# Stepping motor with encoder and belt pulley, for rental labelling machines

**Who needs it, and why**
- A rental firm runs labelling machines that change hands often. Motors come back with over-tightened belts and pulled leads.
- It wants one complete unit that a fitter can swap in 15 minutes with hand tools.
- Volume: 5,000 a year. Factory cost: no more than €80.

**Performance**
- 200 full steps a turn.
- 5 N·m holding, 3.5 N·m running slowly, speeds up to 1,400 rpm.
- Holds at full current without a time limit in 40 °C air, with the winding at 130 °C or less.
- Reports at least 2,000 counts a turn, a whole number per step, and one index.
- The shaft may turn freely when power is off.

**Hard use**
- Rated shaft load: 220 N from the belt, and 60 N along the shaft either way.
- An over-tightened belt pulling 330 N must not bend the shaft.
- A 50 N pull on the power lead must not reach its joints.
- 15,000 running hours.

**Fits the machine**
- NEMA 34 mounting: four 5.5 mm holes on a 69.6 mm square, 73.02 mm pilot. The motor goes in from behind an 8 mm plate with its pulley on.
- Shaft end 9.525 mm, 31.75 mm long, to suit the firm's other pulleys.
- T5 belt, 10 mm wide, 140 mm of belt a turn, centred 23.5 mm ahead of the mounting face.
- Bay: 100 mm square about the shaft and 150 mm deep behind the mounting face, including the encoder and its plugged-in cable. The power lead and free cable ends leave the bay.
- At most 3 kg without leads, so that one hand can hold it.
- Two-phase drive, 48 V and 6.6 A a phase, on a four-way plug. Encoder on 5 V with RS422 signals, on a ten-way plug.
- Inside a closed machine: paper dust, no water.

The designer's answer:

## What the belt asks of the shaft

At 140 mm a turn, a T5 pulley has 28 teeth and a pitch radius of 22.3 mm. Holding 5 N·m therefore pulls the belt with 5,000 / 22.3 = 224 N, which matches the 220 N rating. The harder case is the fitter's 330 N.

There is no brake, because the shaft may turn freely without power. There is no gearing either: the motor must make the torque itself.

## Five newton metres in a 100 mm bay

A hybrid stepper suits the drive. With 50 rotor teeth and two phases, a step is 7.2° / 4 = 1.8°. What remains is how to arrange the iron, the frame and the sensor.

| Choice | Option | Outcome |
|---|---|---|
| Torque | One rotor stack, larger diameter | Half the length needs √2 the diameter: 86 mm grows to 122 mm, too wide for the bay |
| | Three stacks | One more stack and spacer add 29 mm: 161 mm deep, too long |
| | **Two stacks** | 86 mm body, 132 mm deep with cable |
| Frame | Bare core clamped between the bells | Saves a tube, but the core's length and squareness reach the bearings |
| | **Steel case round the core** | The bells seat on ground ends |
| Bells | Turned from bar | The rear one starts as 287 g of bar, most of it chips |
| | **Die cast** | The room between hub and wall needs no cutting; serves the cost limit |
| Feedback | Housed optical encoder | Dearer, with a disc to keep free of paper dust |
| | One magnet on the axis | An error of 0.3 % of a magnetic period is 1.1°, over half a step |
| | **Ring of 15 pole pairs, Hall chip on an open card** | The same 0.3 % is 0.07° |

## Teeth and copper

The core is 56 mm long with eight poles of five teeth. Poles stand 45° apart, or 6.25 tooth pitches, so neighbours are a quarter pitch out of step.

Each rotor stack is two 12 mm toothed cups with a 3 mm neodymium ring between them. A 2 mm aluminium spacer parts the stacks. The key stands a quarter pitch off a tooth, so turning a cup over moves its teeth half a pitch. One die then makes all four cups.

Each pole carries 25 turns of 1.18 mm wire. A phase is four coils of 3.9 m: 15.6 × 0.0172 / 1.09 = 0.25 Ω. Two phases at 6.6 A lose 2 × 6.6² × 0.25 = 22 W cold, and about 30 W hot. With an estimated 2.5 K/W and no heat sink, the winding reaches 40 + 75 = 115 °C.

I estimate 5.1 N·m holding, which is a thin margin. It must be worked out for hot magnets, which lose about 0.1 % of their flux per kelvin; if it falls short, core and cups must grow longer. Speed is the other doubt. The motor gives about 5 / (√2 × 6.6) = 0.54 N·m/A, so at 1,400 rpm (147 rad/s) its back-EMF peaks near 79 V against a 48 V supply. Torque will be well down there and must be measured. The firm must say what it needs at that speed; if the motor gives less, winding or supply must change.

## Keeping a tenth of a millimetre open

The rotor is 43.8 mm in a 44 mm bore, so the gap is 0.1 mm a side. The order of machining keeps it even:

- The core is pressed into the case, 0.06 mm tight, and its bore is honed.
- The case's two 83 mm registers and both ends are ground on a mandrel in that bore.
- Each bell's spigot and bearing seat are turned in one chucking, within 0.02 mm.
- The rotor teeth are ground between the shaft's own centres.

The spigots stop 0.7 mm short of ledge and core, so a core half a sheet too long touches neither bell. I estimate that all errors together use 0.07 mm of the gap when hot, still to be tested.

## The shaft under a tight belt

The shaft is stainless 303, which is nearly non-magnetic and so does not bridge the ring magnets. The weakest place is where the 9.51 mm drive end begins to blend into the 12 mm journal, 23.5 mm from the belt's centre. At 330 N the bending stress is 32 × 330 × 23.5 / (π × 9.51³) = 92 MPa. With 1.5 for the R3 blend that is 138 MPa. The 30 MPa of shear from 5 N·m makes it √(138² + 3 × 30²) = 147 MPa, below a yield of about 240 MPa. At 220 N, reversed every turn, the worst notch is the undercut at the front bearing: 43 × 3 = 129 MPa, below a fatigue limit of about 170 MPa for a turned surface.

The bearings are two shielded 6201, 72 mm apart. At 220 N the front one carries 220 × 103.5 / 72 = 316 N. With 90 N of preload its equivalent load is 0.56 × 316 + 2 × 90 = 357 N. A 6.8 kN rating then gives 6,900 million turns, or about 80,000 hours at 1,400 rpm.

The rear bearing seats on a shoulder, so a push cannot close the sensor's gap. A wave spring loads the front one with about 90 N, so a 60 N pull does not lift the shaft off that shoulder.

## Counting and cabling

The ring magnet sits on a hub that stops on a shaft shoulder, which sets 0.5 mm to the chip. Fifteen pole pairs at 160 counts give 2,400 a turn, twelve a step. One reference pole on an inner track selects a single index. The card's parts that read this pole and drive the RS422 lines are not modelled.

The card stands on four 16 mm posts. A pin through its 6 mm hole, into the shaft's centre hole, centres it before the screws are tightened.

Four AWG 18 leads leave through a rubber grommet in the rear bell. A cable tie behind it is too large for the bore and takes a pull. The grey signal cable makes one loop behind the motor.

## A million sheets a year

Each motor has 112 stator and 96 rotor sheets, so 1.04 million a year. At 30 seconds each, a laser would run day and night all year. A die makes them in strokes and interlocks each pack as well.

| Piece | Material | Process and what it asks |
|---|---|---|
| Bells | Aluminium A380 | Die cast, then turned and drilled; 3° draft inside, 0.4 mm stock |
| Case | Mild steel S235 | Tube bored, ground with the core in, painted |
| Stator and rotor sheets | M400-50A | Stamped 0.5 mm; pegs half a sheet deep |
| Slot liners | PET | Die cut, creased hot |
| Slot insulators | PA6-GF30 | Moulded; 0.5° draft |
| Grommet | EPDM | Moulded, side pin for the bore |
| Shaft | Stainless 303 | Turned, milled, ground; undercuts for the wheel |
| Stack spacer | Aluminium 5052 | Blanked |
| Pulley | Aluminium 6061 | Turned, hobbed, tapped |
| Pulley flanges | Steel DC01 | Stamped, flared, zinc plated, staked on |
| Encoder hub | Aluminium 6061 | Turned, anodised |
| Encoder card | FR4 | Etched, reflowed |
| Labels | PET | Die cut |

Magnets, bearings, spring, wire, posts, screws, chips and plugs are bought.

## Assembly with dead magnets

The magnets arrive unmagnetised, so the rotor can be ground, washed and slid in without pulling to the bore or gathering chips. The stator is pressed on the rear bell, the rotor goes in, and the front bell closes the motor with four M4 × 90 screws. Their heads lie 0.2 mm below the mounting face, so the plate seats flat. Two coils then magnetise the closed motor. Pulley, hub and card follow.

In the field the unit is swapped whole: four mounting screws and two plugs. The 48 mm pulley flanges pass the plate's 73 mm opening.

## Against the brief

- **200 steps:** met.
- **5 N·m holding, 3.5 N·m running:** to be tested; the holding estimate has 2 % in hand, before any loss in hot magnets.
- **1,400 rpm:** to be tested, with little torque expected.
- **Winding at 130 °C or less:** to be tested; 115 °C estimated. There is no thermal switch.
- **Counts and index:** counts met, 2,400; the single index is to be tested, once the card has the part that reads its pole.
- **Free shaft without power:** met, apart from a small detent torque.
- **220 N and 60 N:** met by shaft (129 MPa of 170), bearings (80,000 hours) and preload (at least 78 N).
- **330 N:** met, 147 MPa of 240 with full torque.
- **50 N on the lead:** to be tested.
- **15,000 hours:** bearing fatigue met; grease to be tested.
- **Mounting, shaft end, belt:** met; 5.5 mm holes on 69.6 mm, 73.02 mm pilot, shaft 9.51 × 31.75 mm, belt centred at 23.5 mm.
- **Bay:** met; 132 mm of 150 deep, and the cable loop reaches 45 mm of 50 to the side of the axis.
- **3 kg:** met, 2.7 kg.
- **Drive and encoder supply:** met, with 8 A contacts for 6.6 A; the RS422 pairs are to be tested, and their line driver is not in the model yet.
- **Paper dust, no water:** to be tested. The card is open, and a careless hand can damage it. That stays open: it needs a cover, or the firm's agreement to go without, which isn't in yet.
- **15-minute swap:** to be tested.
- **€80:** not costed, which must be done before release. Casting, stamping, one rotor die and the open card serve it.

design.py (build123d, millimetres) builds the pieces and their assembly, and ends with product, the parts list, where each made piece names the folder of its shop programs. Its other words: bodies: what moves as one, the first standing still; joins: how the copies of a body hold; joints: a tree, each at 0 in the pose drawn; flexible: thin and springy; cables: drawn only; order: each copy with the way it comes from, and how far; show: about six seconds of the product at work; stands: false if it is held, hung or bolted down; mounted: what a wall, door or bench holds; set: formed after fitting; part_of: the larger machine; in_place: wound, tied or threaded where it sits; yearly: how many are made in a year; spec: the ratings, loads, sizes and flows of such a product; drives: what moves each axis; tools: tool points with their payload; tolerances: datums, sizes and fits that matter, by piece. Part 1 of 2:

FILE: design.py
"""Round NEMA 34 two-stack hybrid stepper motor with encoder card, T5 pulley and both cables.

Lengths along the motor run from the mounting face to the rear; seen from the rear, x is right and y is up.
"""

import math

from build123d import *


# Body
AXIS_HEIGHT = 49
BODY_D = 86
BODY_L = 91
FRONT_RING_L = 9  # mounting face to the case
REAR_RING_L = 14.5  # case to the rear face
CASE_L = BODY_L - FRONT_RING_L - REAR_RING_L  # the bells are clamped on its ends, so the core's length doesn't reach the bearings
EDGE = 0.3
LEAD_IN = 0.5
TOOL_NOSE = 0.4

# Inside of the case. Core and bells are tight in it, so nothing shifts while the tie screws are drawn up
CASE_BORE, CORE_PRESS = 82.6, 0.06  # H7; the core's interference
LEDGE_D, LEDGE_L = 81.4, 1.5  # the core is pressed in from the rear, up to this ledge
CORNER_RELIEF, CORNER_RELIEF_L = 0.2, 1.5  # behind the ledge
REGISTER_D = 83  # H6 at both ends, ground true to the stator's bore with the core in
SPIGOT_D, SPIGOT_BAND = REGISTER_D + 0.03, [-0.007, 0.015]  # n6: a light press, which also rounds the tube
SPIGOT_ROOM = 0.7  # from each spigot's end to ledge or core: more than the pack's length strays

# Mounting face, NEMA 34
FLANGE_W = 82.5
FLANGE_T = 4.5
FLANGE_CORNER = 6
FLANGE_ROUND = 1  # on the back edge
ROUND_START, ROUND_OFF = 17.5, 0.05  # the cutter stays clear of the ring, and just off both faces
MOUNT_PITCH = 69.6
MOUNT_HOLE = 5.5
PILOT_D = 73.02
PILOT_H = 1.5
RECESS_ID, RECESS_OD, RECESS_DEPTH = 37, 63, 1.5
FRONT_OPENING = 13

# Tie screws, DIN 965 M4 x 90
TIE_CIRCLE = 77
TIE_COUNT, TIE_ANGLE = 4, 45
TIE_M, TIE_PITCH, TIE_L = 4, 0.7, 90
TIE_HEAD_D, TIE_HEAD_RIM = 7.5, 0.4
TIE_HEAD_H = TIE_HEAD_RIM + (TIE_HEAD_D - TIE_M) / 2
TIE_HOLE = 4.3
TIE_SINK = 0.2  # head below the mounting face
TIE_SINK_D = 8
TIE_SINK_TIP = TIE_SINK + TIE_HEAD_RIM + TIE_HEAD_D / 2
TIE_THREAD_L = 10  # in the rear bell
TIE_BOSS_D = 6.7  # at its tip

# Inside of both bells
STOCK = 0.4  # on machined faces
DRAFT = 3
BELL_BORE = 77.6  # at the mouth
HUB_D = 39
CAST_FILLET = 1.5
RIB_W, RIB_FILLET = 2.5, 0.8
FRONT_RIB_H, REAR_RIB_H = 2.2, 1.5  # coil ends and leads pass over the ribs
FRONT_FLOOR = 5
REAR_FLOOR = 3.5
RELIEF_D, FRONT_RELIEF, REAR_RELIEF = 25, 0.3, 2  # clears the inner ring
CORE_PIN_D = 2.6  # at its tip

# Rear face
REAR_OPENING = 15
SPARE_PITCH = 40  # two spare tapped holes
SMALL_M, SMALL_PITCH = 2.5, 0.45
SMALL_TAP_DEPTH, SMALL_DRILL_DEPTH = 7, 8.5
SMALL_BOSS_D, SMALL_BOSS_H = 6, 11.5
LABEL_W, LABEL_H, LABEL_Y, LABEL_T, LABEL_CORNER = 29, 16, 30.5, 0.1, 1

# Stator
SHEET_T = 0.5
LOCK_PEG_D, LOCK_PEG_H = 2, 0.25  # half-sheared interlocks, which hold and align the sheets of a pack
CORE_START, CORE_L = 16, 56  # the die gauges the strip and closes each pack within half a sheet
CORE_END = CORE_START + CORE_L
CORE_D = CASE_BORE + CORE_PRESS
FRONT_BELL_H = CORE_START - LEDGE_L - SPIGOT_ROOM
REAR_BELL_H = BODY_L - CORE_END - SPIGOT_ROOM
STATOR_BORE, BORE_LEAD_IN = 44, 0.3
STATOR_LOCK_R = 33  # an interlock in the root of each pole
POLES, POLE_W, POLE_TEETH = 8, 8, 5
POLE_STEP = 360 / POLES
SHOE_BACK = 24.5  # from the axis
YOKE_FACE = 34  # from the axis
SLOT_MOUTH = 5.1
SLOT_CORNER = 0.5
TIE_NOTCH = 4.4
GROOVE_W, GROOVE_DEPTH = 1.65, 0.9  # between teeth, on stator and rotor; nearly half round, so that the teeth widen where they would saturate

# Slot liners of class B polyester film
LINER_T, LINER_PLAY, LINER_BEND = 0.25, 0.02, 0.3
LINER_INSET = LINER_PLAY + LINER_T  # from the iron to the wire
LINER_CUFF = 0.8  # past each end of the core
LINER_LIP = 8.2  # behind the shoe, from the pole's middle

# Slot insulators: a cap on each end of the core, located on the liners' cuffs
REBATE = LINER_CUFF + 0.05
CAP_D, CAP_T, CAP_SCALLOP = 76.4, 1.8, 7.2  # scalloped round the tie screws' bosses
CAP_DRAFT = 0.5
SADDLE_T, SADDLE_R = 2.3, 1
GUIDE_INSIDE, GUIDE_OUTSIDE = 23.7, 34.7  # from the axis
GUIDE_H, GUIDE_CORNER = 7, 8
START_NOTCH_W = 1.8  # lets the coil's start out under the other layers

# Coils: 25 turns of 1.18 mm wire fill 35 % of the slot with copper, and leave 2.9 mm for the winding needle
WIRE_D, WIRE_PITCH, WIRE_BEND = 1.25, 1.28, 1.6  # over the enamel
COIL_LAYERS = [(6, 0), (1, 6), (5, 0), (1, 6)]  # first and last place of each layer
COIL_X = SHOE_BACK + LINER_INSET + WIRE_PITCH / 2  # place 0, from the axis
COIL_Y = POLE_W / 2 + LINER_INSET + WIRE_D / 2
COIL_Z = CORE_L / 2 + SADDLE_T + WIRE_D / 2
START_X, START_Z = 36.4, CORE_L / 2 + CAP_T + WIRE_D / 2  # where the start turns up outside the guide wall
TAIL_X, TAIL_Z = 31, CORE_L / 2 + 9  # both tails end over the coil, pointing inward
SPLICE_D, SPLICE_L = 3, 8
PHASES = ((6, 0, 2, 4), (1, 7, 5, 3))  # poles in series; every other coil is connected backward
SPLICED_POLES = [chain[end] for chain in PHASES for end in (0, -1)]

# Lead exit
EXIT_ANGLE, EXIT_Z = -22.5, 82
NOTCH_W, NOTCH_DEPTH = 8, 9.5
GROMMET_W, GROMMET_LIP, GROMMET_BORE = 12, 1, 4.4  # the bore squeezes the four leads
GROMMET_SQUEEZE, GROMMET_PROUD = 0.25, 0.8  # at each side of the notch, and under the case
GROMMET_H = NOTCH_DEPTH + GROMMET_PROUD
GROMMET_START = BODY_L - REAR_RING_L - GROMMET_PROUD
GROMMET_EYE = EXIT_Z - GROMMET_START
LEAD_TIE_ID, LEAD_TIE_T, LEAD_TIE_W, LEAD_TIE_R = 4.9, 0.9, 2.5, 34.7  # behind the grommet: it takes a pull on the lead
LEAD_TIE_HEAD = (3.5, 3.5, 4.5)

# Rotor
ROTOR_TEETH = 50
TOOTH_STEP = 360 / ROTOR_TEETH
AIR_GAP = 0.1  # kept even by the fits of core, spigots and bearing seats
ROTOR_D = STATOR_BORE - 2 * AIR_GAP
ROTOR_BORE = 16
CUP_L = 12
CUP_LOCK_R, CUP_LOCK_COUNT, CUP_LOCK_ANGLE = 14, 4, 22.5  # the interlocks stand off the key, and so show which way up a cup lies
MAGNET_OD, MAGNET_ID, MAGNET_T = 40, 16.3, 3  # sold within 0.1, and brittle: it is bonded by its faces and stands free of the shaft
SPACER_ID, SPACER_T = 16.1, 2
KEY_W, KEY_H, KEY_DEPTH, KEY_PLAY = 4, 1.3, 1.5, 0.06
STACK_L = 2 * CUP_L + MAGNET_T
STACK_STARTS = (CORE_START, CORE_START + STACK_L + SPACER_T)

# Bearings 6201-2Z C3: the rear one is seated, so that no push on the shaft closes the sensor's gap; the front one is sprung
BEARING_ID, BEARING_OD, BEARING_W = 12, 32, 10
INNER_RING_D, SHIELD_D, BALL_D = 18.4, 27.4, 6
BALL_TRACK = (BEARING_ID + BEARING_OD) / 4
SEAT_D, SEAT_BAND = BEARING_OD + 0.01, [-0.01, 0.006]  # H6
SEAT_POSITION = 0.02  # to the spigot, which is turned in the same chucking
JOURNAL_D = BEARING_ID + 0.01  # m5
SHOULDER_L = 3
FRONT_BEARING = CORE_START - SHOULDER_L - BEARING_W
REAR_BEARING = CORE_END + SHOULDER_L
WAVE_OD, WAVE_ID, WAVE_T, WAVE_H, WAVE_GAP = 31.6, 24.8, 0.4, 2, 3  # as fitted, 90 N (78 to 103 over all machined lengths); 3.8 mm high when free
WAVE_PRESS = 0.2
SHIM_OD, SHIM_ID, SHIM_T = 31.7, 22, 0.3  # DIN 988
FRONT_SEAT = FRONT_BEARING - WAVE_H - SHIM_T
REAR_SEAT = BODY_L - REAR_BEARING - BEARING_W  # from the rear face
FRONT_HUB_H = FRONT_BEARING + BEARING_W + LEAD_IN
REAR_HUB_H = BODY_L - REAR_BEARING + LEAD_IN

# Shaft
DRIVE_BORE = 9.525  # NEMA 34 shaft, 3/8 inch
DRIVE_D = DRIVE_BORE - 0.015
DRIVE_L = 31.75
DRIVE_FLAT_L, DRIVE_FLAT = 25, 4  # the flat, from the axis
DRIVE_BLEND = 3  # ground radius into the front journal's 45 degree lead-in, where the belt bends the shaft most
COLLAR_D = 17.5
CUP_SEAT_D = ROTOR_BORE + 0.03  # the cups are pressed on
TAIL_BORE = 6
TAIL_D = TAIL_BORE - 0.02
TAIL_END = 105
TAIL_FLAT_L, TAIL_FLAT = 9, 2.5
JOURNAL_RUN = 1  # past each bearing
TAIL_START = REAR_BEARING + BEARING_W + JOURNAL_RUN
BLEND_CORNER = FRONT_BEARING - JOURNAL_RUN + LEAD_IN - (JOURNAL_D - DRIVE_D) / 2
UNDERCUT_W, UNDERCUT_DEPTH = 1, 0.2
CENTRE_D = 2  # 60 degree centre holes

# Pulley T5, 28 teeth, for a 10 mm belt: 5 N m pull it with about 220 N
PULLEY_TEETH, PULLEY_OD = 28, 43.7
PULLEY_MOUTH, PULLEY_ROOT, PULLEY_DEPTH = 3.3, 1.8, 1.95
PULLEY_FACE = 12
PULLEY_HUB_D, PULLEY_HUB_L = 34, 10
CHEEK_D, CHEEK_BORE, CHEEK_T = 48, 37, 1
CHEEK_FLARE, CHEEK_BEND = 15, 2  # outward from the teeth's tips, to lead the belt on; ISO 5294
CHEEK_SEAT_D = CHEEK_BORE - 0.05
STAKE_D, STAKE_H = 38, 0.5
PULLEY_START = -6  # the hub's end
PULLEY_SCREW_M, PULLEY_SCREW_PITCH, PULLEY_SCREW_L = 5, 0.8, 12

# Encoder card
STANDOFF_L, STANDOFF_AF, STANDOFF_STUD, STANDOFF_TAP = 16, 5, 6, 7
CARD_W, CARD_H, CARD_T = 36, 39, 1.6
CARD_PITCH = (23, 30)
CARD_HOLE, CARD_EYE = 2.7, 6
CARD_START = BODY_L + STANDOFF_L
CARD_END = CARD_START + CARD_T
CARD_SCREW_L, CARD_HEAD_D = 8, 4.5  # ISO 4762 M2.5
WASHER_OD, WASHER_T = 5, 0.5  # ISO 7092
LOCK_OD, LOCK_ID, LOCK_T = 5.1, 2.6, 0.6  # DIN 127 B, pressed flat
STICKER_W, STICKER_H, STICKER_X = 6, 19, -8.5
SERVICE_Y, SERVICE_PITCH = -15.8, 2.54  # six probe points in a group
SERVICE_POINTS = [(column * SERVICE_PITCH, SERVICE_Y + row * SERVICE_PITCH / 2) for column in (-1, 0, 1) for row in (1, -1)]
TEST_POINTS, TEST_HOLE = [(-4, 13), (0, 13), (-14, -4), (-14, -9)], 0.7

# Sensor, magnet ring and hub
CHIP_L, CHIP_W, CHIP_H, CHIP_SPAN, CHIP_PITCH, CHIP_PINS = 6.5, 4.4, 1.1, 6.4, 0.65, 20  # TSSOP-20
SENSOR_GAP = 0.5
RING_OD, RING_ID, RING_T = 22, 9, 1.5
TRACK_R = 9.5  # 15 pole pairs; the sensor gives 160 counts and one index pulse for each
REFERENCE_R = 6  # one north pole, 24 degrees wide and centred on one of those pulses: the card passes only that one
RING_START = CARD_START - CHIP_H - SENSOR_GAP - RING_T
ENCODER_HUB_D, ENCODER_HUB_L, ENCODER_DISC_T, ENCODER_SPIGOT_L = 13, 6, 1.5, 1.2
ENCODER_SPIGOT_D = RING_ID - 0.1
ENCODER_NOSE_D = 9  # reaches through the rear face and stops on the shaft's shoulder, which sets the sensor's gap
ENCODER_NOSE_L = RING_START - ENCODER_DISC_T - ENCODER_HUB_L - TAIL_START
ENCODER_SCREW_Z = ENCODER_NOSE_L + ENCODER_HUB_L / 2
ENCODER_SCREW_M, ENCODER_SCREW_PITCH, ENCODER_SCREW_L = 3, 0.5, 4

# Signal connectors, JST PH
PH_WAYS, PH_PITCH, PH_PIN, PH_HOLE = 10, 2, 0.5, 0.75
PH_L, PH_BACK, PH_FRONT = 21.9, 2.8, 1.7  # back and front: from the row of pins
PH_H, PH_WALL, PH_FLOOR, PH_MATED = 6, 0.5, 1.2, 8
PH_TAIL, PH_RIB_PITCH, PH_RIB_W, PH_CAVITY = 3.4, 16, 0.8, 1.4
PH_CRIMP, PH_PANEL = 2, 0.4  # from the back to the contacts; the plug's face is sunk between its ribs
HEADER_X = 15.7
FREE_PLUG_X, FREE_PLUG_Z, FREE_PLUG_TURN, FREE_PLUG_ROLL = -60, 95, 54, 25

ON_CASE = 46  # the power lead's turns, from the axis

# Power plug, Mini-Fit, four ways in one row
MF_WAYS, MF_PITCH, MF_W, MF_T = 4, 4.2, 18, 5.4
MF_BODY_L, MF_NOSE_L, MF_NOSE_W, MF_CAVITY = 10, 9.6, 3.7, 3.2
MF_CRIMP = 3  # from the back to the contacts
POWER_PLUG_ANGLE, POWER_PLUG_Z, POWER_PLUG_BACK = 34, 53, 4

UP = (Align.CENTER, Align.CENTER, Align.MIN)
DOWN = (Align.CENTER, Align.CENTER, Align.MAX)
SMALL_HOLES = [(sx * CARD_PITCH[0] / 2, sy * CARD_PITCH[1] / 2) for sx in (-1, 1) for sy in (-1, 1)]
SPARE_HOLES = [(-SPARE_PITCH / 2, 0), (SPARE_PITCH / 2, 0)]


def lean(height, angle=DRAFT):
    """How far a drafted wall moves over its height."""
    return height * math.tan(math.radians(angle))


def polar(radius, angle):
    return radius * math.cos(math.radians(angle)), radius * math.sin(math.radians(angle))


def outline(corners, plane=Plane.XY):
    """A closed outline through (u, v) or (u, v, corner radius)."""
    with BuildSketch() as sketch:
        with BuildLine():
            Polyline(*[corner[:2] for corner in corners], close=True)
        make_face()
        for u, v, radius in (corner for corner in corners if len(corner) == 3):
            fillet(sketch.vertices().sort_by_distance((u, v, 0))[0], radius)
    return plane * sketch.sketch


def half_section(*corners):
    """The (radius, z) outline of a turned shape."""
    return outline(corners, Plane.XZ)


def tie_places(z=0):
    return Locations(*[(*polar(TIE_CIRCLE / 2, TIE_ANGLE + k * 360 / TIE_COUNT), z) for k in range(TIE_COUNT)])


# ---------------------------------------------------------------- bells and case


def bell_room(floor, rib_h, hub_top, rim):
    """The room for the coil ends, between bearing hub and wall, with the ribs and tie screw bosses left standing."""
    with BuildPart() as room:
        revolve(half_section(
            (0, rim), (0, hub_top), (HUB_D / 2, hub_top), (HUB_D / 2 + lean(hub_top - floor), floor, CAST_FILLET),
            (BELL_BORE / 2 - lean(rim - floor), floor, CAST_FILLET), (BELL_BORE / 2, rim)), Axis.Z)
        with tie_places(floor):
            Cone(TIE_BOSS_D / 2 + lean(rim - floor), TIE_BOSS_D / 2, rim - floor, align=UP, mode=Mode.SUBTRACT)
        flank = [(RIB_W, floor - EDGE), (RIB_W / 2, floor + 0.1, RIB_FILLET), (RIB_W / 2 - lean(rib_h), floor + rib_h, RIB_FILLET)]
        rib = outline(flank + [(-y, *rest) for y, *rest in reversed(flank)], Plane.YZ)
        for k in range(TIE_COUNT // 2):
            extrude(rib.rotate(Axis.Z, TIE_ANGLE + k * 360 / TIE_COUNT), amount=TIE_CIRCLE / 2, both=True, mode=Mode.SUBTRACT)
    return room.part


def seat_core(seat, relief_depth, hub_top, opening, face):
    """The cored bearing seat with its relief, and the shaft's opening."""
    wall, relief = SEAT_D / 2 - STOCK, seat - relief_depth
    return half_section(
        (0, hub_top), (wall, hub_top), (wall - lean(hub_top - seat, 2), seat + STOCK, 0.8), (RELIEF_D / 2, seat + STOCK),
        (RELIEF_D / 2 - 1, relief, 0.8), (opening / 2 + lean(relief - face), relief), (opening / 2, face), (0, face))


def seat_cut(seat, hub_top):
    """What the boring bar takes from a bearing seat."""
    return half_section(
        (0, seat), (SEAT_D / 2, seat, 0.2), (SEAT_D / 2, hub_top - LEAD_IN), (SEAT_D / 2 + LEAD_IN, hub_top), (0, hub_top))


def spigot_corners(ring, end):
    """The turned outside of a bell, from its ring over the shoulder to the end of its spigot."""
    return [(BODY_D / 2, ring - EDGE), (BODY_D / 2 - EDGE, ring), (SPIGOT_D / 2, ring, TOOL_NOSE),
            (SPIGOT_D / 2, end - LEAD_IN), (SPIGOT_D / 2 - LEAD_IN, end), (HUB_D / 2, end), (HUB_D / 2, end + 1)]


def front_bell_casting():
    parting, ring, rim = FLANGE_T + STOCK, FRONT_RING_L + STOCK, FRONT_BELL_H + STOCK
    nose, outside, spigot = -PILOT_H - STOCK, BODY_D / 2 + STOCK, SPIGOT_D / 2 + STOCK
    with BuildPart() as bell:
        with BuildSketch(Plane.XY.offset(parting)):
            RectangleRounded(FLANGE_W, FLANGE_W, FLANGE_CORNER)
        extrude(amount=-(parting + STOCK), taper=DRAFT)
        revolve(half_section(
            (0, nose), (PILOT_D / 2 + STOCK, nose), (PILOT_D / 2 + STOCK + lean(parting - nose), parting),
            (outside + lean(ring - parting), parting), (outside, ring), (spigot + lean(rim - ring, 2), ring, 0.8), (spigot, rim), (0, rim)), Axis.Z)
        revolve(half_section(
            (RECESS_ID / 2 - 1, nose), (RECESS_ID / 2, RECESS_DEPTH, 1), (RECESS_OD / 2, RECESS_DEPTH, 1), (RECESS_OD / 2 + 1, nose)), Axis.Z, mode=Mode.SUBTRACT)
        add(bell_room(FRONT_FLOOR, FRONT_RIB_H, FRONT_HUB_H, rim), mode=Mode.SUBTRACT)
        revolve(seat_core(FRONT_SEAT, FRONT_RELIEF, FRONT_HUB_H, FRONT_OPENING, nose), Axis.Z, mode=Mode.SUBTRACT)
        with tie_places(parting):  # cored from both sides
            Cone(CORE_PIN_D / 2, CORE_PIN_D / 2 + lean(rim - parting), rim - parting, align=UP, mode=Mode.SUBTRACT)
            Cone(CORE_PIN_D / 2 + lean(parting - nose), CORE_PIN_D / 2, parting - nose, align=DOWN, mode=Mode.SUBTRACT)
    return bell.part


def round_way():
    """The rounding cutter's way about one corner of the flange: its start, both ends of the arc, and its end."""
    side, corner = FLANGE_W / 2 + FLANGE_ROUND + ROUND_OFF, FLANGE_W / 2 - FLANGE_CORNER
    return [(side, ROUND_START), (side, corner), (corner, side), (ROUND_START, side)]


def flange_round():
    """What that cutter takes; z = 0 is its tip."""
    start, first, second, end = round_way()
    with BuildSketch(Plane.XZ) as cutter:
        Rectangle(2 * FLANGE_ROUND, 2 * FLANGE_ROUND, align=(Align.MAX, Align.MIN))
        with Locations((-2 * FLANGE_ROUND, 0)):
            Circle(FLANGE_ROUND, mode=Mode.SUBTRACT)
    with BuildPart() as taken:
        with BuildLine() as path:
            Line(start, first)
            TangentArc(first, second, tangent=(0, 1))
            Line(second, end)
        sweep(Pos(start) * cutter.sketch, path.wire())
        for point in (start, end):
            revolve(Pos(point) * cutter.sketch, Axis(point, (0, 0, 1)))
    return taken.part


def make_front_bell():
    rounding = flange_round()
    with BuildPart() as bell:
        add(front_bell_casting())
        revolve(half_section(
            (0, -PILOT_H), (PILOT_D / 2 - EDGE, -PILOT_H), (PILOT_D / 2, -PILOT_H + EDGE), (PILOT_D / 2, 0, 0.2),
            (FLANGE_W, 0), (FLANGE_W, -PILOT_H - 1), (0, -PILOT_H - 1)), Axis.Z, mode=Mode.SUBTRACT)
        revolve(half_section(
            (FLANGE_W, FRONT_BELL_H + 1), (FLANGE_W, FLANGE_T), (BODY_D / 2, FLANGE_T, TOOL_NOSE),
            *spigot_corners(FRONT_RING_L, FRONT_BELL_H)), Axis.Z, mode=Mode.SUBTRACT)
        revolve(seat_cut(FRONT_SEAT, FRONT_HUB_H), Axis.Z, mode=Mode.SUBTRACT)
        with Locations((0, 0, FLANGE_T - FLANGE_ROUND + ROUND_OFF)), PolarLocations(0, 4):
            add(rounding, mode=Mode.SUBTRACT)
        with GridLocations(MOUNT_PITCH, MOUNT_PITCH, 2, 2):
            Hole(MOUNT_HOLE / 2)
        with tie_places(TIE_SINK_TIP - TIE_SINK_D / 2):
            Hole(TIE_HOLE / 2)
            Cone(TIE_SINK_D / 2, 0, TIE_SINK_D / 2, align=UP, mode=Mode.SUBTRACT)
            Cylinder(TIE_SINK_D / 2, 2 * PILOT_H, align=DOWN, mode=Mode.SUBTRACT)
    return bell.part


def rear_bell_envelope():
    """The outside of the rear casting; the rear face is z = 0 and the spigot points up."""
    parting, rim = REAR_RING_L + STOCK, REAR_BELL_H + STOCK
    outside, spigot = BODY_D / 2 + STOCK, SPIGOT_D / 2 + STOCK
    return half_section(
        (0, -STOCK), (outside, -STOCK), (outside + lean(parting + STOCK, 1.5), parting),
        (spigot + lean(rim - parting), parting, 0.8), (spigot, rim), (0, rim))


def rear_core_pins():
    """The pins that core the tie screw threads from the rear face."""
    with BuildPart() as pins:
        with tie_places(TIE_THREAD_L):
            Cone(CORE_PIN_D / 2 + lean(TIE_THREAD_L + STOCK, 1.5), CORE_PIN_D / 2, TIE_THREAD_L + STOCK, align=DOWN)
    return pins.part


def rear_bell_casting():
    rim, notch = REAR_BELL_H + STOCK, REAR_RING_L - NOTCH_DEPTH
    with BuildPart() as bell:
        revolve(rear_bell_envelope(), Axis.Z)
        add(bell_room(REAR_FLOOR, REAR_RIB_H, REAR_HUB_H, rim), mode=Mode.SUBTRACT)
        with Locations(*[(x, y, REAR_FLOOR) for x, y in SMALL_HOLES + SPARE_HOLES]):
            Cone(SMALL_BOSS_D / 2 + lean(SMALL_BOSS_H - REAR_FLOOR), SMALL_BOSS_D / 2, SMALL_BOSS_H - REAR_FLOOR, align=UP)
        revolve(seat_core(REAR_SEAT, REAR_RELIEF, REAR_HUB_H, REAR_OPENING - 2 * STOCK, -STOCK), Axis.Z, mode=Mode.SUBTRACT)
        with tie_places(TIE_THREAD_L):
            Cone(CORE_PIN_D / 2, CORE_PIN_D / 2 + lean(rim - TIE_THREAD_L), rim - TIE_THREAD_L, align=UP, mode=Mode.SUBTRACT)
        add(rear_core_pins(), mode=Mode.SUBTRACT)
        mouth = NOTCH_W / 2 + lean(rim - REAR_RING_L)
        root = NOTCH_W / 2 - lean(NOTCH_DEPTH)
        extrude(outline([(-mouth, rim), (-root, notch, 2), (root, notch, 2), (mouth, rim)], Plane.YZ.offset(BELL_BORE / 2 - 3)).rotate(Axis.Z, -EXIT_ANGLE),
                amount=BODY_D - BELL_BORE + 3, dir=(*polar(1, -EXIT_ANGLE), 0), mode=Mode.SUBTRACT)
    return bell.part


def make_rear_bell():
    end = REAR_BELL_H
    with BuildPart() as bell:
        add(rear_bell_casting())
        revolve(half_section(
            (0, -1), (0, REAR_SEAT), (REAR_OPENING / 2, REAR_SEAT), (REAR_OPENING / 2, EDGE), (REAR_OPENING / 2 + EDGE, 0),
            (BODY_D / 2 - EDGE, 0), (BODY_D / 2, EDGE), *spigot_corners(REAR_RING_L, end), (BODY_D, end + 1), (BODY_D, -1)), Axis.Z, mode=Mode.SUBTRACT)
        revolve(seat_cut(REAR_SEAT, REAR_HUB_H), Axis.Z, mode=Mode.SUBTRACT)
        with tie_places():
            Hole(TIE_M / 2)
        with tie_places(TIE_THREAD_L):
            Cylinder(TIE_HOLE / 2, end, align=UP, mode=Mode.SUBTRACT)
        with Locations(*SMALL_HOLES, *SPARE_HOLES):
            Cylinder(SMALL_M / 2, SMALL_TAP_DEPTH, align=UP, mode=Mode.SUBTRACT)
            Cylinder((SMALL_M - SMALL_PITCH) / 2, SMALL_DRILL_DEPTH, align=UP, mode=Mode.SUBTRACT)
            Cone(SMALL_M / 2 + EDGE, 0, SMALL_M / 2 + EDGE, align=UP, mode=Mode.SUBTRACT)
    return bell.part


# Along the case, from its front end
LEDGE_END = CORE_START - FRONT_RING_L
LEDGE_START = LEDGE_END - LEDGE_L
CORE_SEAT_END = LEDGE_END + CORE_L


def make_case():
    register, seat, relief = REGISTER_D / 2, CASE_BORE / 2, CASE_BORE / 2 + CORNER_RELIEF
    with BuildPart() as case:
        revolve(half_section(
            (BODY_D / 2, 0), (BODY_D / 2, CASE_L), (register + LEAD_IN, CASE_L), (register, CASE_L - LEAD_IN), (register, CORE_SEAT_END + LEAD_IN),
            (seat, CORE_SEAT_END), (seat, LEDGE_END + CORNER_RELIEF_L), (relief, LEDGE_END + CORNER_RELIEF_L / 3), (relief, LEDGE_END, CORNER_RELIEF),
            (LEDGE_D / 2, LEDGE_END), (LEDGE_D / 2, LEDGE_START), (register, LEDGE_START, CORNER_RELIEF), (register, LEAD_IN), (register + LEAD_IN, 0)), Axis.Z)
    return case.part


def make_grommet():
    """Sits in the notch of the rear bell, about the motor's axis; its top, z = 0, is pressed by the case."""
    inside, outside = BELL_BORE / 2 - lean(REAR_BELL_H + STOCK - REAR_RING_L + NOTCH_DEPTH), BODY_D / 2
    top, root = NOTCH_W / 2 + GROMMET_SQUEEZE, NOTCH_W / 2 - lean(GROMMET_H) + GROMMET_SQUEEZE
    with BuildPart() as grommet:
        with BuildSketch():
            Circle(outside + GROMMET_LIP)
            Circle(inside - GROMMET_LIP, mode=Mode.SUBTRACT)
            with Locations((outside, 0)):
                Rectangle(BODY_D / 2, GROMMET_W, mode=Mode.INTERSECT)
        extrude(amount=GROMMET_H)
        with BuildSketch():
            Circle(outside)
            Circle(inside, mode=Mode.SUBTRACT)
        extrude(amount=GROMMET_H, mode=Mode.SUBTRACT)
        extrude(outline([(-top, 0), (-root, GROMMET_H, 2), (root, GROMMET_H, 2), (top, 0)], Plane.YZ.offset(inside - GROMMET_LIP / 2)),
                amount=outside - inside + GROMMET_LIP, dir=(1, 0, 0))
        with Locations(Location((outside, 0, GROMMET_EYE), (0, 90, 0))):
            Hole(GROMMET_BORE / 2)
    return grommet.part


def make_lead_tie():
    """The leads run along z; the head lies toward +y, clear of the coils' tails."""
    with BuildPart() as tie:
        Cylinder(LEAD_TIE_ID / 2 + LEAD_TIE_T, LEAD_TIE_W)
        with Locations((0, LEAD_TIE_ID / 2)):
            Box(*LEAD_TIE_HEAD, align=(Align.CENTER, Align.MIN, Align.CENTER))
        Hole(LEAD_TIE_ID / 2)
    return tie.part


# ---------------------------------------------------------------- stator


def mirrored_slot(corners):
    """Completes the half of a slot that lies next to pole 0 with the half next to pole 1."""
    cos, sin = polar(1, POLE_STEP)
    return corners + [(x * cos + y * sin, x * sin - y * cos, *rest) for x, y, *rest in reversed(corners)]


def slot_corners(inset=0.0, radius=SLOT_CORNER):
    """A winding slot between poles 0 and 1, with its walls moved in by inset."""
    shoe, yoke, side, middle = SHOE_BACK + inset, YOKE_FACE - inset, POLE_W / 2 + inset, math.tan(math.radians(POLE_STEP / 2))
    corners = mirrored_slot([(shoe, shoe * middle), (shoe, side, radius), (yoke, side, radius), (yoke, yoke * middle, radius)])
    return corners[:4] + corners[5:-1]


def mouth_corners(width):
    """The opening from a slot to the bore."""
    cos, sin = polar(1, POLE_STEP / 2)
    return [(r * cos - w * sin, r * sin + w * cos) for r, w in
            ((STATOR_BORE / 2 - 2, -width / 2), (SHOE_BACK + 4, -width / 2), (SHOE_BACK + 4, width / 2), (STATOR_BORE / 2 - 2, width / 2))]


STATOR_GROOVES = [pole * POLE_STEP + (k - (POLE_TEETH - 2) / 2) * TOOTH_STEP for pole in range(POLES) for k in range(POLE_TEETH - 1)]
ROTOR_GROOVES = [(k + 0.75) * TOOTH_STEP for k in range(ROTOR_TEETH)]  # a tooth stands a quarter pitch off the key
STATOR_LOCKS = [polar(STATOR_LOCK_R, pole * POLE_STEP) for pole in range(POLES)]
CUP_LOCKS = [polar(CUP_LOCK_R, CUP_LOCK_ANGLE + k * 360 / CUP_LOCK_COUNT) for k in range(CUP_LOCK_COUNT)]


def interlocked(sheet, locks):
    """A peg below and a pit above: the die presses each sheet into the one before."""
    with BuildPart() as lamination:
        add(sheet)
        with Locations(*locks):
            Cylinder(LOCK_PEG_D / 2, LOCK_PEG_H, align=DOWN)
            with Locations((0, 0, SHEET_T)):
                Cylinder(LOCK_PEG_D / 2, LOCK_PEG_H, align=DOWN, mode=Mode.SUBTRACT)
    return lamination.part


def stator_sheet():
    with BuildPart() as lamination:
        with BuildSketch():
            Circle(CORE_D / 2)
            Circle(STATOR_BORE / 2, mode=Mode.SUBTRACT)
            with PolarLocations(0, POLES):
                add(outline(slot_corners()), mode=Mode.SUBTRACT)
                add(outline(mouth_corners(SLOT_MOUTH)), mode=Mode.SUBTRACT)
            with Locations(*[Rot(0, 0, angle) * Pos(STATOR_BORE / 2, 0) for angle in STATOR_GROOVES]):
                SlotOverall(2 * GROOVE_DEPTH, GROOVE_W, mode=Mode.SUBTRACT)
            with PolarLocations(TIE_CIRCLE / 2 + TIE_NOTCH / 2, TIE_COUNT, TIE_ANGLE):
                SlotCenterToCenter(TIE_NOTCH, TIE_NOTCH, mode=Mode.SUBTRACT)
        extrude(amount=SHEET_T)
    return lamination.part


def make_stator_lamination():
    return interlocked(stator_sheet(), STATOR_LOCKS)


def make_stator_end_lamination():
    """The first sheet of the pack: pierced where the others have pegs, and chamfered to lead the rotor in."""
    with BuildPart() as lamination:
        add(stator_sheet())
        with Locations(*STATOR_LOCKS):
            Hole(LOCK_PEG_D / 2)
        Cone(STATOR_BORE / 2 + BORE_LEAD_IN, STATOR_BORE / 2 - SHEET_T + BORE_LEAD_IN, SHEET_T, align=UP, mode=Mode.SUBTRACT)
    return lamination.part


def make_slot_liner():
    """Lies in the slot between poles 0 and 1, open toward the bore."""
    with BuildPart() as liner:
        with BuildSketch():
            add(outline(slot_corners(LINER_PLAY, LINER_BEND + LINER_T)))
            add(outline(slot_corners(LINER_INSET, LINER_BEND)), mode=Mode.SUBTRACT)
            add(outline(mirrored_slot([(SHOE_BACK - 1, LINER_LIP), (SHOE_BACK + 2, LINER_LIP)])), mode=Mode.SUBTRACT)
        extrude(amount=CORE_L + 2 * LINER_CUFF)
    return liner.part


def octagon(apothem, z, corner=0):
    with BuildSketch(Plane.XY.offset(z)) as sketch:
        RegularPolygon(apothem, POLES, major_radius=False, rotation=POLE_STEP / 2)
        if corner:
            fillet(sketch.vertices(), corner)
    return sketch.sketch


def winding_room():
    """What the wire fills: a ring between the guide walls, less the saddles over the poles."""
    levels = [(z, lean(z - REBATE, CAP_DRAFT) - LINER_INSET) for z in (REBATE, GUIDE_H)]
    with BuildPart() as room:
        loft([octagon(YOKE_FACE + wider, z, GUIDE_CORNER - 1) for z, wider in levels], ruled=True)
        loft([octagon(SHOE_BACK - wider, z) for z, wider in levels], ruled=True, mode=Mode.SUBTRACT)
        side = POLE_W / 2 + LINER_INSET
        saddle = outline([(-side, 0), (side, 0), (side, SADDLE_T, SADDLE_R), (-side, SADDLE_T, SADDLE_R)], Plane.YZ)
        for pole in range(POLES // 2):
            extrude(saddle.rotate(Axis.Z, pole * POLE_STEP), amount=YOKE_FACE, both=True, mode=Mode.SUBTRACT)
    return room.part


def cuff_rebates():
    """The slots' outlines, sunk into the cap."""
    with BuildPart() as rebates:
        with BuildSketch():
            with PolarLocations(0, POLES):
                add(outline(slot_corners()))
        extrude(amount=REBATE)
    return rebates.part


def make_slot_insulator():
    """z = 0 lies on the core's end."""
    with BuildPart() as insulator:
        Cylinder(CAP_D / 2, CAP_T, align=UP)
        with tie_places():
            Hole(CAP_SCALLOP / 2)
        loft([octagon(GUIDE_OUTSIDE - lean(z, CAP_DRAFT), z, GUIDE_CORNER) for z in (0, GUIDE_H)], ruled=True)
        loft([octagon(GUIDE_INSIDE + lean(z, CAP_DRAFT), z) for z in (0, GUIDE_H)], ruled=True, mode=Mode.SUBTRACT)
        add(winding_room(), mode=Mode.SUBTRACT)
        add(cuff_rebates(), mode=Mode.SUBTRACT)
        mouth = [outline(mouth_corners(SLOT_MOUTH + 2 * lean(z, CAP_DRAFT)), Plane.XY.offset(z)) for z in (0, GUIDE_H)]
        root, top = START_NOTCH_W / 2, START_NOTCH_W / 2 + lean(GUIDE_H - REBATE, CAP_DRAFT)
        notch = outline([(-COIL_Y - top, GUIDE_H), (-COIL_Y - root, REBATE), (root - COIL_Y, REBATE), (top - COIL_Y, GUIDE_H)], Plane.YZ.offset(GUIDE_OUTSIDE))
        for pole in range(POLES):
            loft([face.rotate(Axis.Z, pole * POLE_STEP) for face in mouth], ruled=True, mode=Mode.SUBTRACT)
            extrude(notch.rotate(Axis.Z, pole * POLE_STEP), amount=WIRE_D, both=True, mode=Mode.SUBTRACT)
    return insulator.part


def coil_corners():
    """The wire's way round pole 0, as (corner, bend radius); z = 0 is the middle of the core. It changes place across the rear end."""
    turns = []
    for layer, (first, last) in enumerate(COIL_LAYERS):
        y, z, radius = (size + layer * WIRE_PITCH for size in (COIL_Y, COIL_Z, WIRE_BEND))
        step = 1 if last > first else -1
        for place in range(first, last + step, step):
            x = COIL_X + place * WIRE_PITCH
            rise = WIRE_PITCH if place == last else 0
            turns += [((x, -y, z), radius), ((x, -y, -z), radius), ((x, y, -z), radius), ((x, y, z + rise), WIRE_BEND if rise else radius)]
    (x0, y0, _), (x1, y1, _) = turns[0][0], turns[-1][0]
    start = [(TAIL_X, y0, TAIL_Z), (START_X, y0, TAIL_Z), (START_X, y0, START_Z), (x0, y0, START_Z)]
    end = [(x1, y1, TAIL_Z), (TAIL_X, y1, TAIL_Z)]
    corners = [(corner, WIRE_BEND) for corner in start] + turns[1:-1] + [(corner, WIRE_BEND) for corner in end]
    return [(Vector(corner), radius) for corner, radius in corners]


def coil_runs():
    """The wire as straights (start, end) and bends (start, middle, end)."""
    corners = coil_corners()
    runs, start = [], corners[0][0]
    for (before, _), (corner, radius), (after, _) in zip(corners, corners[1:], corners[2:]):
        back, ahead = (before - corner).normalized(), (after - corner).normalized()
        half = math.radians(back.get_angle(ahead)) / 2
        tangent = radius / math.tan(half)
        middle = corner + (back + ahead).normalized() * (radius / math.sin(half) - radius)
        runs += [(start, corner + back * tangent), (corner + back * tangent, middle, corner + ahead * tangent)]
        start = corner + ahead * tangent
    return runs + [(start, corners[-1][0])]


def make_coil():
    runs = coil_runs()
    wire = Wire([Edge.make_line(*run) if len(run) == 2 else Edge.make_three_point_arc(*run) for run in runs])
    with BuildPart() as coil:
        with BuildSketch(Plane(runs[0][0], z_dir=(1, 0, 0))):
            Circle(WIRE_D / 2)
        sweep(path=wire, clean=False)
    return coil.part


def make_splice():
    """Lies along y; the coil's tail comes in from +x and the lead leaves at an end."""
    with BuildPart() as splice:
        Cylinder(SPLICE_D / 2, SPLICE_L, rotation=(90, 0, 0))
        fillet(splice.edges().filter_by(GeomType.CIRCLE), LEAD_IN)
        Cylinder(WIRE_D / 2 + 0.02, SPLICE_D, rotation=(0, 90, 0), align=UP, mode=Mode.SUBTRACT)
    return splice.part


# ---------------------------------------------------------------- rotor


def rotor_sheet():
    """The key points along x. Turned over about x, its teeth move on by half a pitch."""
    with BuildPart() as lamination:
        with BuildSketch():
            Circle(ROTOR_D / 2)
            with Locations(*[Rot(0, 0, angle) * Pos(ROTOR_D / 2, 0) for angle in ROTOR_GROOVES]):
                SlotOverall(2 * GROOVE_DEPTH, GROOVE_W, mode=Mode.SUBTRACT)
            Circle(ROTOR_BORE / 2, mode=Mode.SUBTRACT)
            with Locations((ROTOR_BORE / 2, 0)):
                RectangleRounded(2 * KEY_H, KEY_W - KEY_PLAY, EDGE)
        extrude(amount=SHEET_T)
    return lamination.part


def make_rotor_lamination():
    return interlocked(rotor_sheet(), CUP_LOCKS)


def make_rotor_end_lamination():
    """The first sheet of a cup: pierced where the others have pegs."""
    with BuildPart() as lamination:
        add(rotor_sheet())
        with Locations(*CUP_LOCKS):
            Hole(LOCK_PEG_D / 2)
    return lamination.part


def ring(outside, inside, thickness, edge=0.0):
    with BuildPart() as part:
        Cylinder(outside / 2, thickness, align=UP)
        Hole(inside / 2)
        if edge:
            chamfer(part.edges().filter_by(GeomType.CIRCLE), edge)
    return part.part


def make_rotor_magnet():
    return ring(MAGNET_OD, MAGNET_ID, MAGNET_T, EDGE)


def make_stack_spacer():
    return ring(MAGNET_OD, SPACER_ID, SPACER_T)


# Steps of the shaft from the front: diameter, from, to
SHAFT_STEPS = {
    "drive": (DRIVE_D, -DRIVE_L, FRONT_BEARING - JOURNAL_RUN),
    "front journal": (JOURNAL_D, FRONT_BEARING - JOURNAL_RUN, FRONT_BEARING + BEARING_W),
    "collar": (COLLAR_D, FRONT_BEARING + BEARING_W, CORE_START),
    "cup seat": (CUP_SEAT_D, CORE_START, REAR_BEARING),
    "rear journal": (JOURNAL_D, REAR_BEARING, TAIL_START),
    "tail": (TAIL_D, TAIL_START, TAIL_END),
}
# Undercuts for the grinding wheel: diameter of the seat, from
UNDERCUTS = [(JOURNAL_D, FRONT_BEARING + BEARING_W - UNDERCUT_W), (CUP_SEAT_D, CORE_START), (JOURNAL_D, REAR_BEARING)]


def make_shaft():
    centre = polar(CENTRE_D, 30)[0]
    corners = [(0, centre - DRIVE_L), (CENTRE_D / 2, -DRIVE_L)]
    for name, (d, start, end) in SHAFT_STEPS.items():
        if name == "drive":
            corners += [(d / 2 - LEAD_IN, start), (d / 2, start + LEAD_IN), (d / 2, BLEND_CORNER, DRIVE_BLEND)]
        elif name == "front journal":
            corners += [(d / 2, start + LEAD_IN), (d / 2, end)]
        elif name == "collar":
            corners += [(d / 2, start), (d / 2, end)]
        elif name == "tail":
            corners += [(d / 2, start, TOOL_NOSE), (d / 2, end - EDGE), (d / 2 - EDGE, end)]
        else:
            lead = EDGE if name == "cup seat" else LEAD_IN
            corners += [(d / 2, start), (d / 2, end - lead), (d / 2 - lead, end)]
    with BuildPart() as shaft:
        revolve(half_section(*corners, (CENTRE_D / 2, TAIL_END), (0, TAIL_END - centre)), Axis.Z)
        for d, start in UNDERCUTS:
            with Locations((0, 0, start)):
                add(ring(COLLAR_D + 1, d - 2 * UNDERCUT_DEPTH, UNDERCUT_W), mode=Mode.SUBTRACT)
        with Locations((DRIVE_FLAT, 0, -DRIVE_L)):
            Box(DRIVE_D, DRIVE_D, DRIVE_FLAT_L, align=(Align.MIN, Align.CENTER, Align.MIN), mode=Mode.SUBTRACT)
        with Locations((TAIL_FLAT, 0, TAIL_END)):
            Box(TAIL_D, TAIL_D, TAIL_FLAT_L, align=(Align.MIN, Align.CENTER, Align.MAX), mode=Mode.SUBTRACT)
        with BuildSketch(Plane.YZ.offset(ROTOR_BORE / 2 - KEY_DEPTH)):
            with Locations((0, (CORE_START + REAR_BEARING) / 2)):
                SlotCenterToCenter(REAR_BEARING - CORE_START, KEY_W, rotation=90)
        extrude(amount=KEY_W, mode=Mode.SUBTRACT)
    return shaft.part


def make_bearing_inner_ring():
    with BuildPart() as inner:
        add(ring(INNER_RING_D, BEARING_ID, BEARING_W))
        chamfer(inner.edges().filter_by(GeomType.CIRCLE).group_by(SortBy.RADIUS)[0], LEAD_IN)
        with Locations((0, 0, BEARING_W / 2)):
            Torus(BALL_TRACK, BALL_D / 2 + 0.03, mode=Mode.SUBTRACT)
    return inner.part


def make_bearing_outer_ring():
    """With its shields, and its balls and cage as one ring"""
    with BuildPart() as outer:
        add(ring(BEARING_OD, SHIELD_D, BEARING_W))
        chamfer(outer.edges().filter_by(GeomType.CIRCLE).group_by(SortBy.RADIUS)[-1], LEAD_IN)
        with Locations((0, 0, EDGE)):
            add(ring(SHIELD_D, INNER_RING_D + 0.1, BEARING_W - 2 * EDGE))
        with Locations((0, 0, BEARING_W / 2)):
            Torus(BALL_TRACK, BALL_D / 2)
    return outer.part


def wave_edge(radius):
    wave = (WAVE_H + WAVE_PRESS - WAVE_T) / 2
    return Edge.make_spline([(*polar(radius, angle), wave + polar(wave, 3 * angle)[0]) for angle in range(0, 360, 10)], periodic=True)


def make_wave_spring():
    with BuildPart() as spring:
        extrude(Face.make_surface_from_curves(wave_edge(WAVE_ID / 2), wave_edge(WAVE_OD / 2)), amount=WAVE_T, dir=(0, 0, 1))
        with PolarLocations(WAVE_ID / 2, 1, 60):  # the gap, in a trough
            Box(WAVE_OD - WAVE_ID / 2, WAVE_GAP, 4 * WAVE_H, mode=Mode.SUBTRACT)
    return spring.part


def make_shim():
    return ring(SHIM_OD, SHIM_ID, SHIM_T)


# ---------------------------------------------------------------- pulley

TEETH_START = PULLEY_HUB_L + STAKE_H + CHEEK_T
TEETH_END = TEETH_START + PULLEY_FACE


def pulley_body(lip_d, lip_h):
    """The hub's end is z = 0. The lips that hold the flanges stand lip_h high."""
    bore, seat = DRIVE_BORE / 2, CHEEK_SEAT_D / 2
    low, high = TEETH_START - CHEEK_T, TEETH_END + CHEEK_T
    root = PULLEY_OD / 2 - PULLEY_DEPTH
    flare = (PULLEY_MOUTH - PULLEY_ROOT) / 2 / PULLEY_DEPTH
    with BuildPart() as pulley:
        revolve(half_section(
            (bore + LEAD_IN, 0), (PULLEY_HUB_D / 2 - LEAD_IN, 0), (PULLEY_HUB_D / 2, LEAD_IN), (PULLEY_HUB_D / 2, low - lip_h),
            (lip_d / 2, low - lip_h), (lip_d / 2, low), *([(seat, low)] if lip_d > CHEEK_SEAT_D else []), (seat, TEETH_START),
            (PULLEY_OD / 2, TEETH_START), (PULLEY_OD / 2, TEETH_END),
            (seat, TEETH_END), *([(seat, high)] if lip_d > CHEEK_SEAT_D else []), (lip_d / 2, high), (lip_d / 2, high + lip_h),
            (PULLEY_HUB_D / 2, high + lip_h), (PULLEY_HUB_D / 2, high), (bore + LEAD_IN, high), (bore, high - LEAD_IN), (bore, LEAD_IN)), Axis.Z)
        groove = outline([(root, -PULLEY_ROOT / 2), (PULLEY_OD / 2 + 1, -PULLEY_MOUTH / 2 - flare),
                          (PULLEY_OD / 2 + 1, PULLEY_MOUTH / 2 + flare), (root, PULLEY_ROOT / 2)])
        with BuildSketch(Plane.XY.offset(TEETH_START)):
            with PolarLocations(0, PULLEY_TEETH, 180 / PULLEY_TEETH):
                add(groove)
        extrude(amount=PULLEY_FACE, mode=Mode.SUBTRACT)
        for angle in (0, 90):
            with Locations(Rot(0, 0, angle) * Location((0, 0, PULLEY_HUB_L / 2), (0, 90, 0))):
                Cylinder(PULLEY_SCREW_M / 2, PULLEY_HUB_D, align=UP, mode=Mode.SUBTRACT)
    return pulley.part


def make_pulley():
    return pulley_body(STAKE_D, STAKE_H)

def cheek_faces(inside, outside):
    """The face toward the belt and the back of a pulley flange, as (radius, z) from inside to outside."""
    knee, rise = PULLEY_OD / 2, lean(outside - PULLEY_OD / 2, CHEEK_FLARE)
    back_knee = knee - lean(CHEEK_T, CHEEK_FLARE / 2)
    return ([(inside, 0), (knee, 0, CHEEK_BEND + CHEEK_T), (outside, rise)],
            [(inside, CHEEK_T), (back_knee, CHEEK_T, CHEEK_BEND), (outside, CHEEK_T + lean(outside - back_knee, CHEEK_FLARE))])


def make_pulley_flange():
    """z = 0 lies on the teeth's end."""
    face, back = cheek_faces(CHEEK_BORE / 2, CHEEK_D / 2)
    with BuildPart() as flange:
        revolve(half_section(*face, *reversed(back)), Axis.Z)
    return flange.part


# ---------------------------------------------------------------- encoder


def make_encoder_hub():
    """z = 0 lies on the shaft's shoulder; the bore's chamfer there clears its fillet."""
    nose, boss = ENCODER_NOSE_L, ENCODER_NOSE_L + ENCODER_HUB_L
    disc = boss + ENCODER_DISC_T
    top, bore = disc + ENCODER_SPIGOT_L, TAIL_BORE / 2
    with BuildPart() as hub:
        revolve(half_section(
            (bore + LEAD_IN, 0), (ENCODER_NOSE_D / 2 - EDGE, 0), (ENCODER_NOSE_D / 2, EDGE), (ENCODER_NOSE_D / 2, nose, TOOL_NOSE),
            (ENCODER_HUB_D / 2 - EDGE, nose), (ENCODER_HUB_D / 2, nose + EDGE), (ENCODER_HUB_D / 2, boss, TOOL_NOSE),
            (RING_OD / 2, boss), (RING_OD / 2, disc), (ENCODER_SPIGOT_D / 2, disc), (ENCODER_SPIGOT_D / 2, top - EDGE),
            (ENCODER_SPIGOT_D / 2 - EDGE, top), (bore + EDGE, top), (bore, top - EDGE), (bore, LEAD_IN)), Axis.Z)
        with Locations(Location((0, 0, ENCODER_SCREW_Z), (0, 90, 0))):
            Cylinder(ENCODER_SCREW_M / 2, ENCODER_HUB_D, align=UP, mode=Mode.SUBTRACT)
    return hub.part


def make_encoder_ring():
    return ring(RING_OD, RING_ID, RING_T, 0.2)


def make_standoff():
    with BuildPart() as standoff:
        Cylinder(0.59 * STANDOFF_AF, STANDOFF_L, align=UP)
        chamfer(standoff.edges().filter_by(GeomType.CIRCLE), 0.08 * STANDOFF_AF)
        with BuildSketch():
            RegularPolygon(STANDOFF_AF / 2, 6, major_radius=False, rotation=30)
        extrude(amount=STANDOFF_L, mode=Mode.INTERSECT)
        with Locations((0, 0, STANDOFF_L)):
            Cylinder(SMALL_M / 2, STANDOFF_TAP, align=DOWN, mode=Mode.SUBTRACT)
        Cylinder(SMALL_M / 2 - 0.65 * SMALL_PITCH, 1.5 * SMALL_PITCH, align=DOWN)  # undercut
        with Locations((0, 0, -1.5 * SMALL_PITCH)):
            Cylinder(SMALL_M / 2, STANDOFF_STUD - 1.5 * SMALL_PITCH, align=DOWN)
        chamfer(standoff.edges().group_by(Axis.Z)[0], 0.6 * SMALL_PITCH)
    return standoff.part


def ph_pins(x=0, z=0):
    """JST's ways in order: seen from the wires with the key window toward +x, way 1 is the uppermost."""
    return [(x, ((PH_WAYS - 1) / 2 - k) * PH_PITCH, z) for k in range(PH_WAYS)]


def make_encoder_card():
    with BuildPart() as card:
        Box(CARD_W, CARD_H, CARD_T, align=UP)
        Hole(CARD_EYE / 2)
        with Locations(*SMALL_HOLES):
            Hole(CARD_HOLE / 2)
        with Locations(*ph_pins(HEADER_X)):
            Hole(PH_HOLE / 2)
        with Locations(*SERVICE_POINTS, *TEST_POINTS):
            Hole(TEST_HOLE / 2)
    return card.part


def make_sensor_chip():
    """Stands on z = 0, with its rows of leads along y."""
    lead = (CHIP_SPAN - CHIP_W) / 2
    with BuildPart() as chip:
        with Locations((0, 0, 0.1)):
            Box(CHIP_W, CHIP_L, CHIP_H - 0.1, align=UP)
        with GridLocations(CHIP_W + lead, CHIP_PITCH, 2, CHIP_PINS // 2):
            Box(lead, 0.25, 0.3, align=UP)
    return chip.part


def make_signal_header():
    """The row of pins lies along y; the open side is +x."""
    with BuildPart() as header:
        with Locations(((PH_FRONT - PH_BACK) / 2, 0, 0)):
            Box(PH_FRONT + PH_BACK, PH_L, PH_H, align=UP)
            with Locations((0, 0, PH_FLOOR)):
                Box(PH_FRONT + PH_BACK - 2 * PH_WALL, PH_L - 2 * PH_WALL, PH_H, align=UP, mode=Mode.SUBTRACT)
        with Locations((PH_FRONT, 0, PH_FLOOR)):  # the window that keys the plug
            Box(PH_FRONT, PH_RIB_PITCH + PH_RIB_W + 0.2, PH_H, align=UP, mode=Mode.SUBTRACT)
        with Locations(*ph_pins(z=-PH_TAIL)):
            Box(PH_PIN, PH_PIN, PH_TAIL + PH_H - 1, align=UP)
    return header.part


def make_signal_plug():
    """The wires enter at z = 0, and the plug points down."""
    length, depth, middle = PH_MATED - PH_FLOOR, PH_FRONT + PH_BACK, (PH_FRONT - PH_BACK) / 2
    with BuildPart() as plug:
        with Locations((middle, 0, 0)):
            Box(depth - 2 * PH_WALL, PH_L - 2 * PH_WALL, length, align=DOWN)
            chamfer(plug.edges().group_by(Axis.Z)[0], EDGE)
            Box(depth, PH_L, PH_MATED - PH_H - 0.5, align=DOWN)
        with Locations(*[(PH_FRONT - PH_WALL, side * PH_RIB_PITCH / 2, 0) for side in (-1, 1)]):
            Box(2 * PH_WALL, PH_RIB_W, length, align=DOWN)
        with Locations((PH_FRONT - PH_WALL, 0, -PH_CRIMP)):
            Box(2 * PH_PANEL, PH_RIB_PITCH - PH_RIB_W, length, align=DOWN, mode=Mode.SUBTRACT)
        with Locations(*ph_pins()):
            Box(PH_CAVITY, PH_CAVITY, PH_CRIMP, align=DOWN, mode=Mode.SUBTRACT)
            Box(PH_PIN, PH_PIN, length, align=DOWN, mode=Mode.SUBTRACT)
    return plug.part


def make_power_plug():
    """The wires enter at z = 0, the plug points down, and the latch is on +x."""
    with BuildPart() as plug:
        Box(MF_T, MF_W, MF_BODY_L, align=DOWN)
        with Locations((0, 0, -MF_BODY_L)):
            with GridLocations(MF_PITCH, MF_PITCH, 1, MF_WAYS):
                Box(MF_NOSE_W, MF_NOSE_W, MF_NOSE_L, align=DOWN)
        chamfer(plug.edges().group_by(Axis.Z)[0], EDGE)
        with GridLocations(MF_PITCH, MF_PITCH, 1, MF_WAYS):
            Box(MF_CAVITY, MF_CAVITY, MF_CRIMP, align=DOWN, mode=Mode.SUBTRACT)
        with Locations((0, 0, -MF_BODY_L - MF_NOSE_L)):
            with GridLocations(MF_PITCH, MF_PITCH, 1, MF_WAYS):
                Box(MF_NOSE_W / 2, MF_NOSE_W / 2, MF_NOSE_L, align=UP, mode=Mode.SUBTRACT)
        side = MF_T / 2
        latch = [(side, -7), (side + 1.2, -7), (side + 1.8, -1), (side + 2.8, -1), (side + 2.4, -17), (side + 0.3, -15.5),
                 (side + 0.3, -14.5), (side + 1.2, -14.5), (side + 1.2, -9), (side, -9)]
        extrude(outline(latch, Plane.XZ), amount=MF_NOSE_W / 2, both=True)
    return plug.part


def label(width, height):
    with BuildPart() as film:
        with BuildSketch():
            RectangleRounded(width, height, LABEL_CORNER)
        extrude(amount=LABEL_T)
    return film.part


def make_rating_label():
    return label(LABEL_W, LABEL_H)


def make_card_sticker():
    return label(STICKER_W, STICKER_H)


# ---------------------------------------------------------------- screws


def socket(across_flats, depth, top):
    with BuildPart() as key:
        with BuildSketch(Plane.XY.offset(top)):
            RegularPolygon(across_flats / 2, 6, major_radius=False)
        extrude(amount=-depth)
    return key.part


def make_tie_screw():
    with BuildPart() as screw:
        revolve(half_section(
            (0, 0), (TIE_HEAD_D / 2, 0), (TIE_HEAD_D / 2, -TIE_HEAD_RIM), (TIE_M / 2, -TIE_HEAD_H),
            (TIE_M / 2, EDGE - TIE_L), (TIE_M / 2 - EDGE, -TIE_L), (0, -TIE_L)), Axis.Z)
        for plane in (Plane.XZ, Plane.YZ):  # cross recess H2
            extrude(outline([(-2.2, 0), (-0.7, -2.3), (0.7, -2.3), (2.2, 0)], plane), amount=0.45, both=True, mode=Mode.SUBTRACT)
    return screw.part


def make_card_screw():
    with BuildPart() as screw:
        Cylinder(CARD_HEAD_D / 2, SMALL_M, align=UP)
        Cylinder(SMALL_M / 2, CARD_SCREW_L, align=DOWN)
        chamfer(screw.edges().group_by(Axis.Z)[0] + screw.edges().group_by(Axis.Z)[-1], EDGE)
        add(socket(2, 1.4, SMALL_M), mode=Mode.SUBTRACT)
    return screw.part


def make_card_washer():
    return ring(WASHER_OD, CARD_HOLE, WASHER_T)


def make_lock_washer():
    with BuildPart() as washer:
        add(ring(LOCK_OD, LOCK_ID, LOCK_T))
        with Locations(Location((LOCK_OD / 2, 0, LOCK_T / 2), (30, 0, 0))):  # the slanting split
            Box(LOCK_OD - LOCK_ID / 2, 0.2, 4 * LOCK_T, mode=Mode.SUBTRACT)
    return washer.part


def set_screw(d, length):
    with BuildPart() as screw:
        Cylinder(d / 2, length, align=DOWN)
        chamfer(screw.edges().group_by(Axis.Z)[0], 0.12 * d)
        add(socket(d / 2, 0.4 * length, 0), mode=Mode.SUBTRACT)
    return screw.part


def make_pulley_set_screw():
    return set_screw(PULLEY_SCREW_M, PULLEY_SCREW_L)


def make_hub_set_screw():
    return set_screw(ENCODER_SCREW_M, ENCODER_SCREW_L)


# ---------------------------------------------------------------- places

MOTOR = Location((0, 0, AXIS_HEIGHT), (90, 0, 0))
OVER = Rot(180, 0, 0)


def at(z, x=0, y=0):
    return MOTOR * Pos(x, y, z)


def on_pole(pole):
    return Rot(0, 0, pole * POLE_STEP) * Pos(0, 0, CORE_START + CORE_L / 2)


def cup(start, south):
    """The sheets of one rotor cup, from its end sheet on; a south cup lies turned over."""
    pack = at(start + CUP_L) * OVER if south else at(start)
    return [pack * Pos(0, 0, k * SHEET_T) for k in range(CUP_SHEETS)]


STATOR_SHEETS = round(CORE_L / SHEET_T)
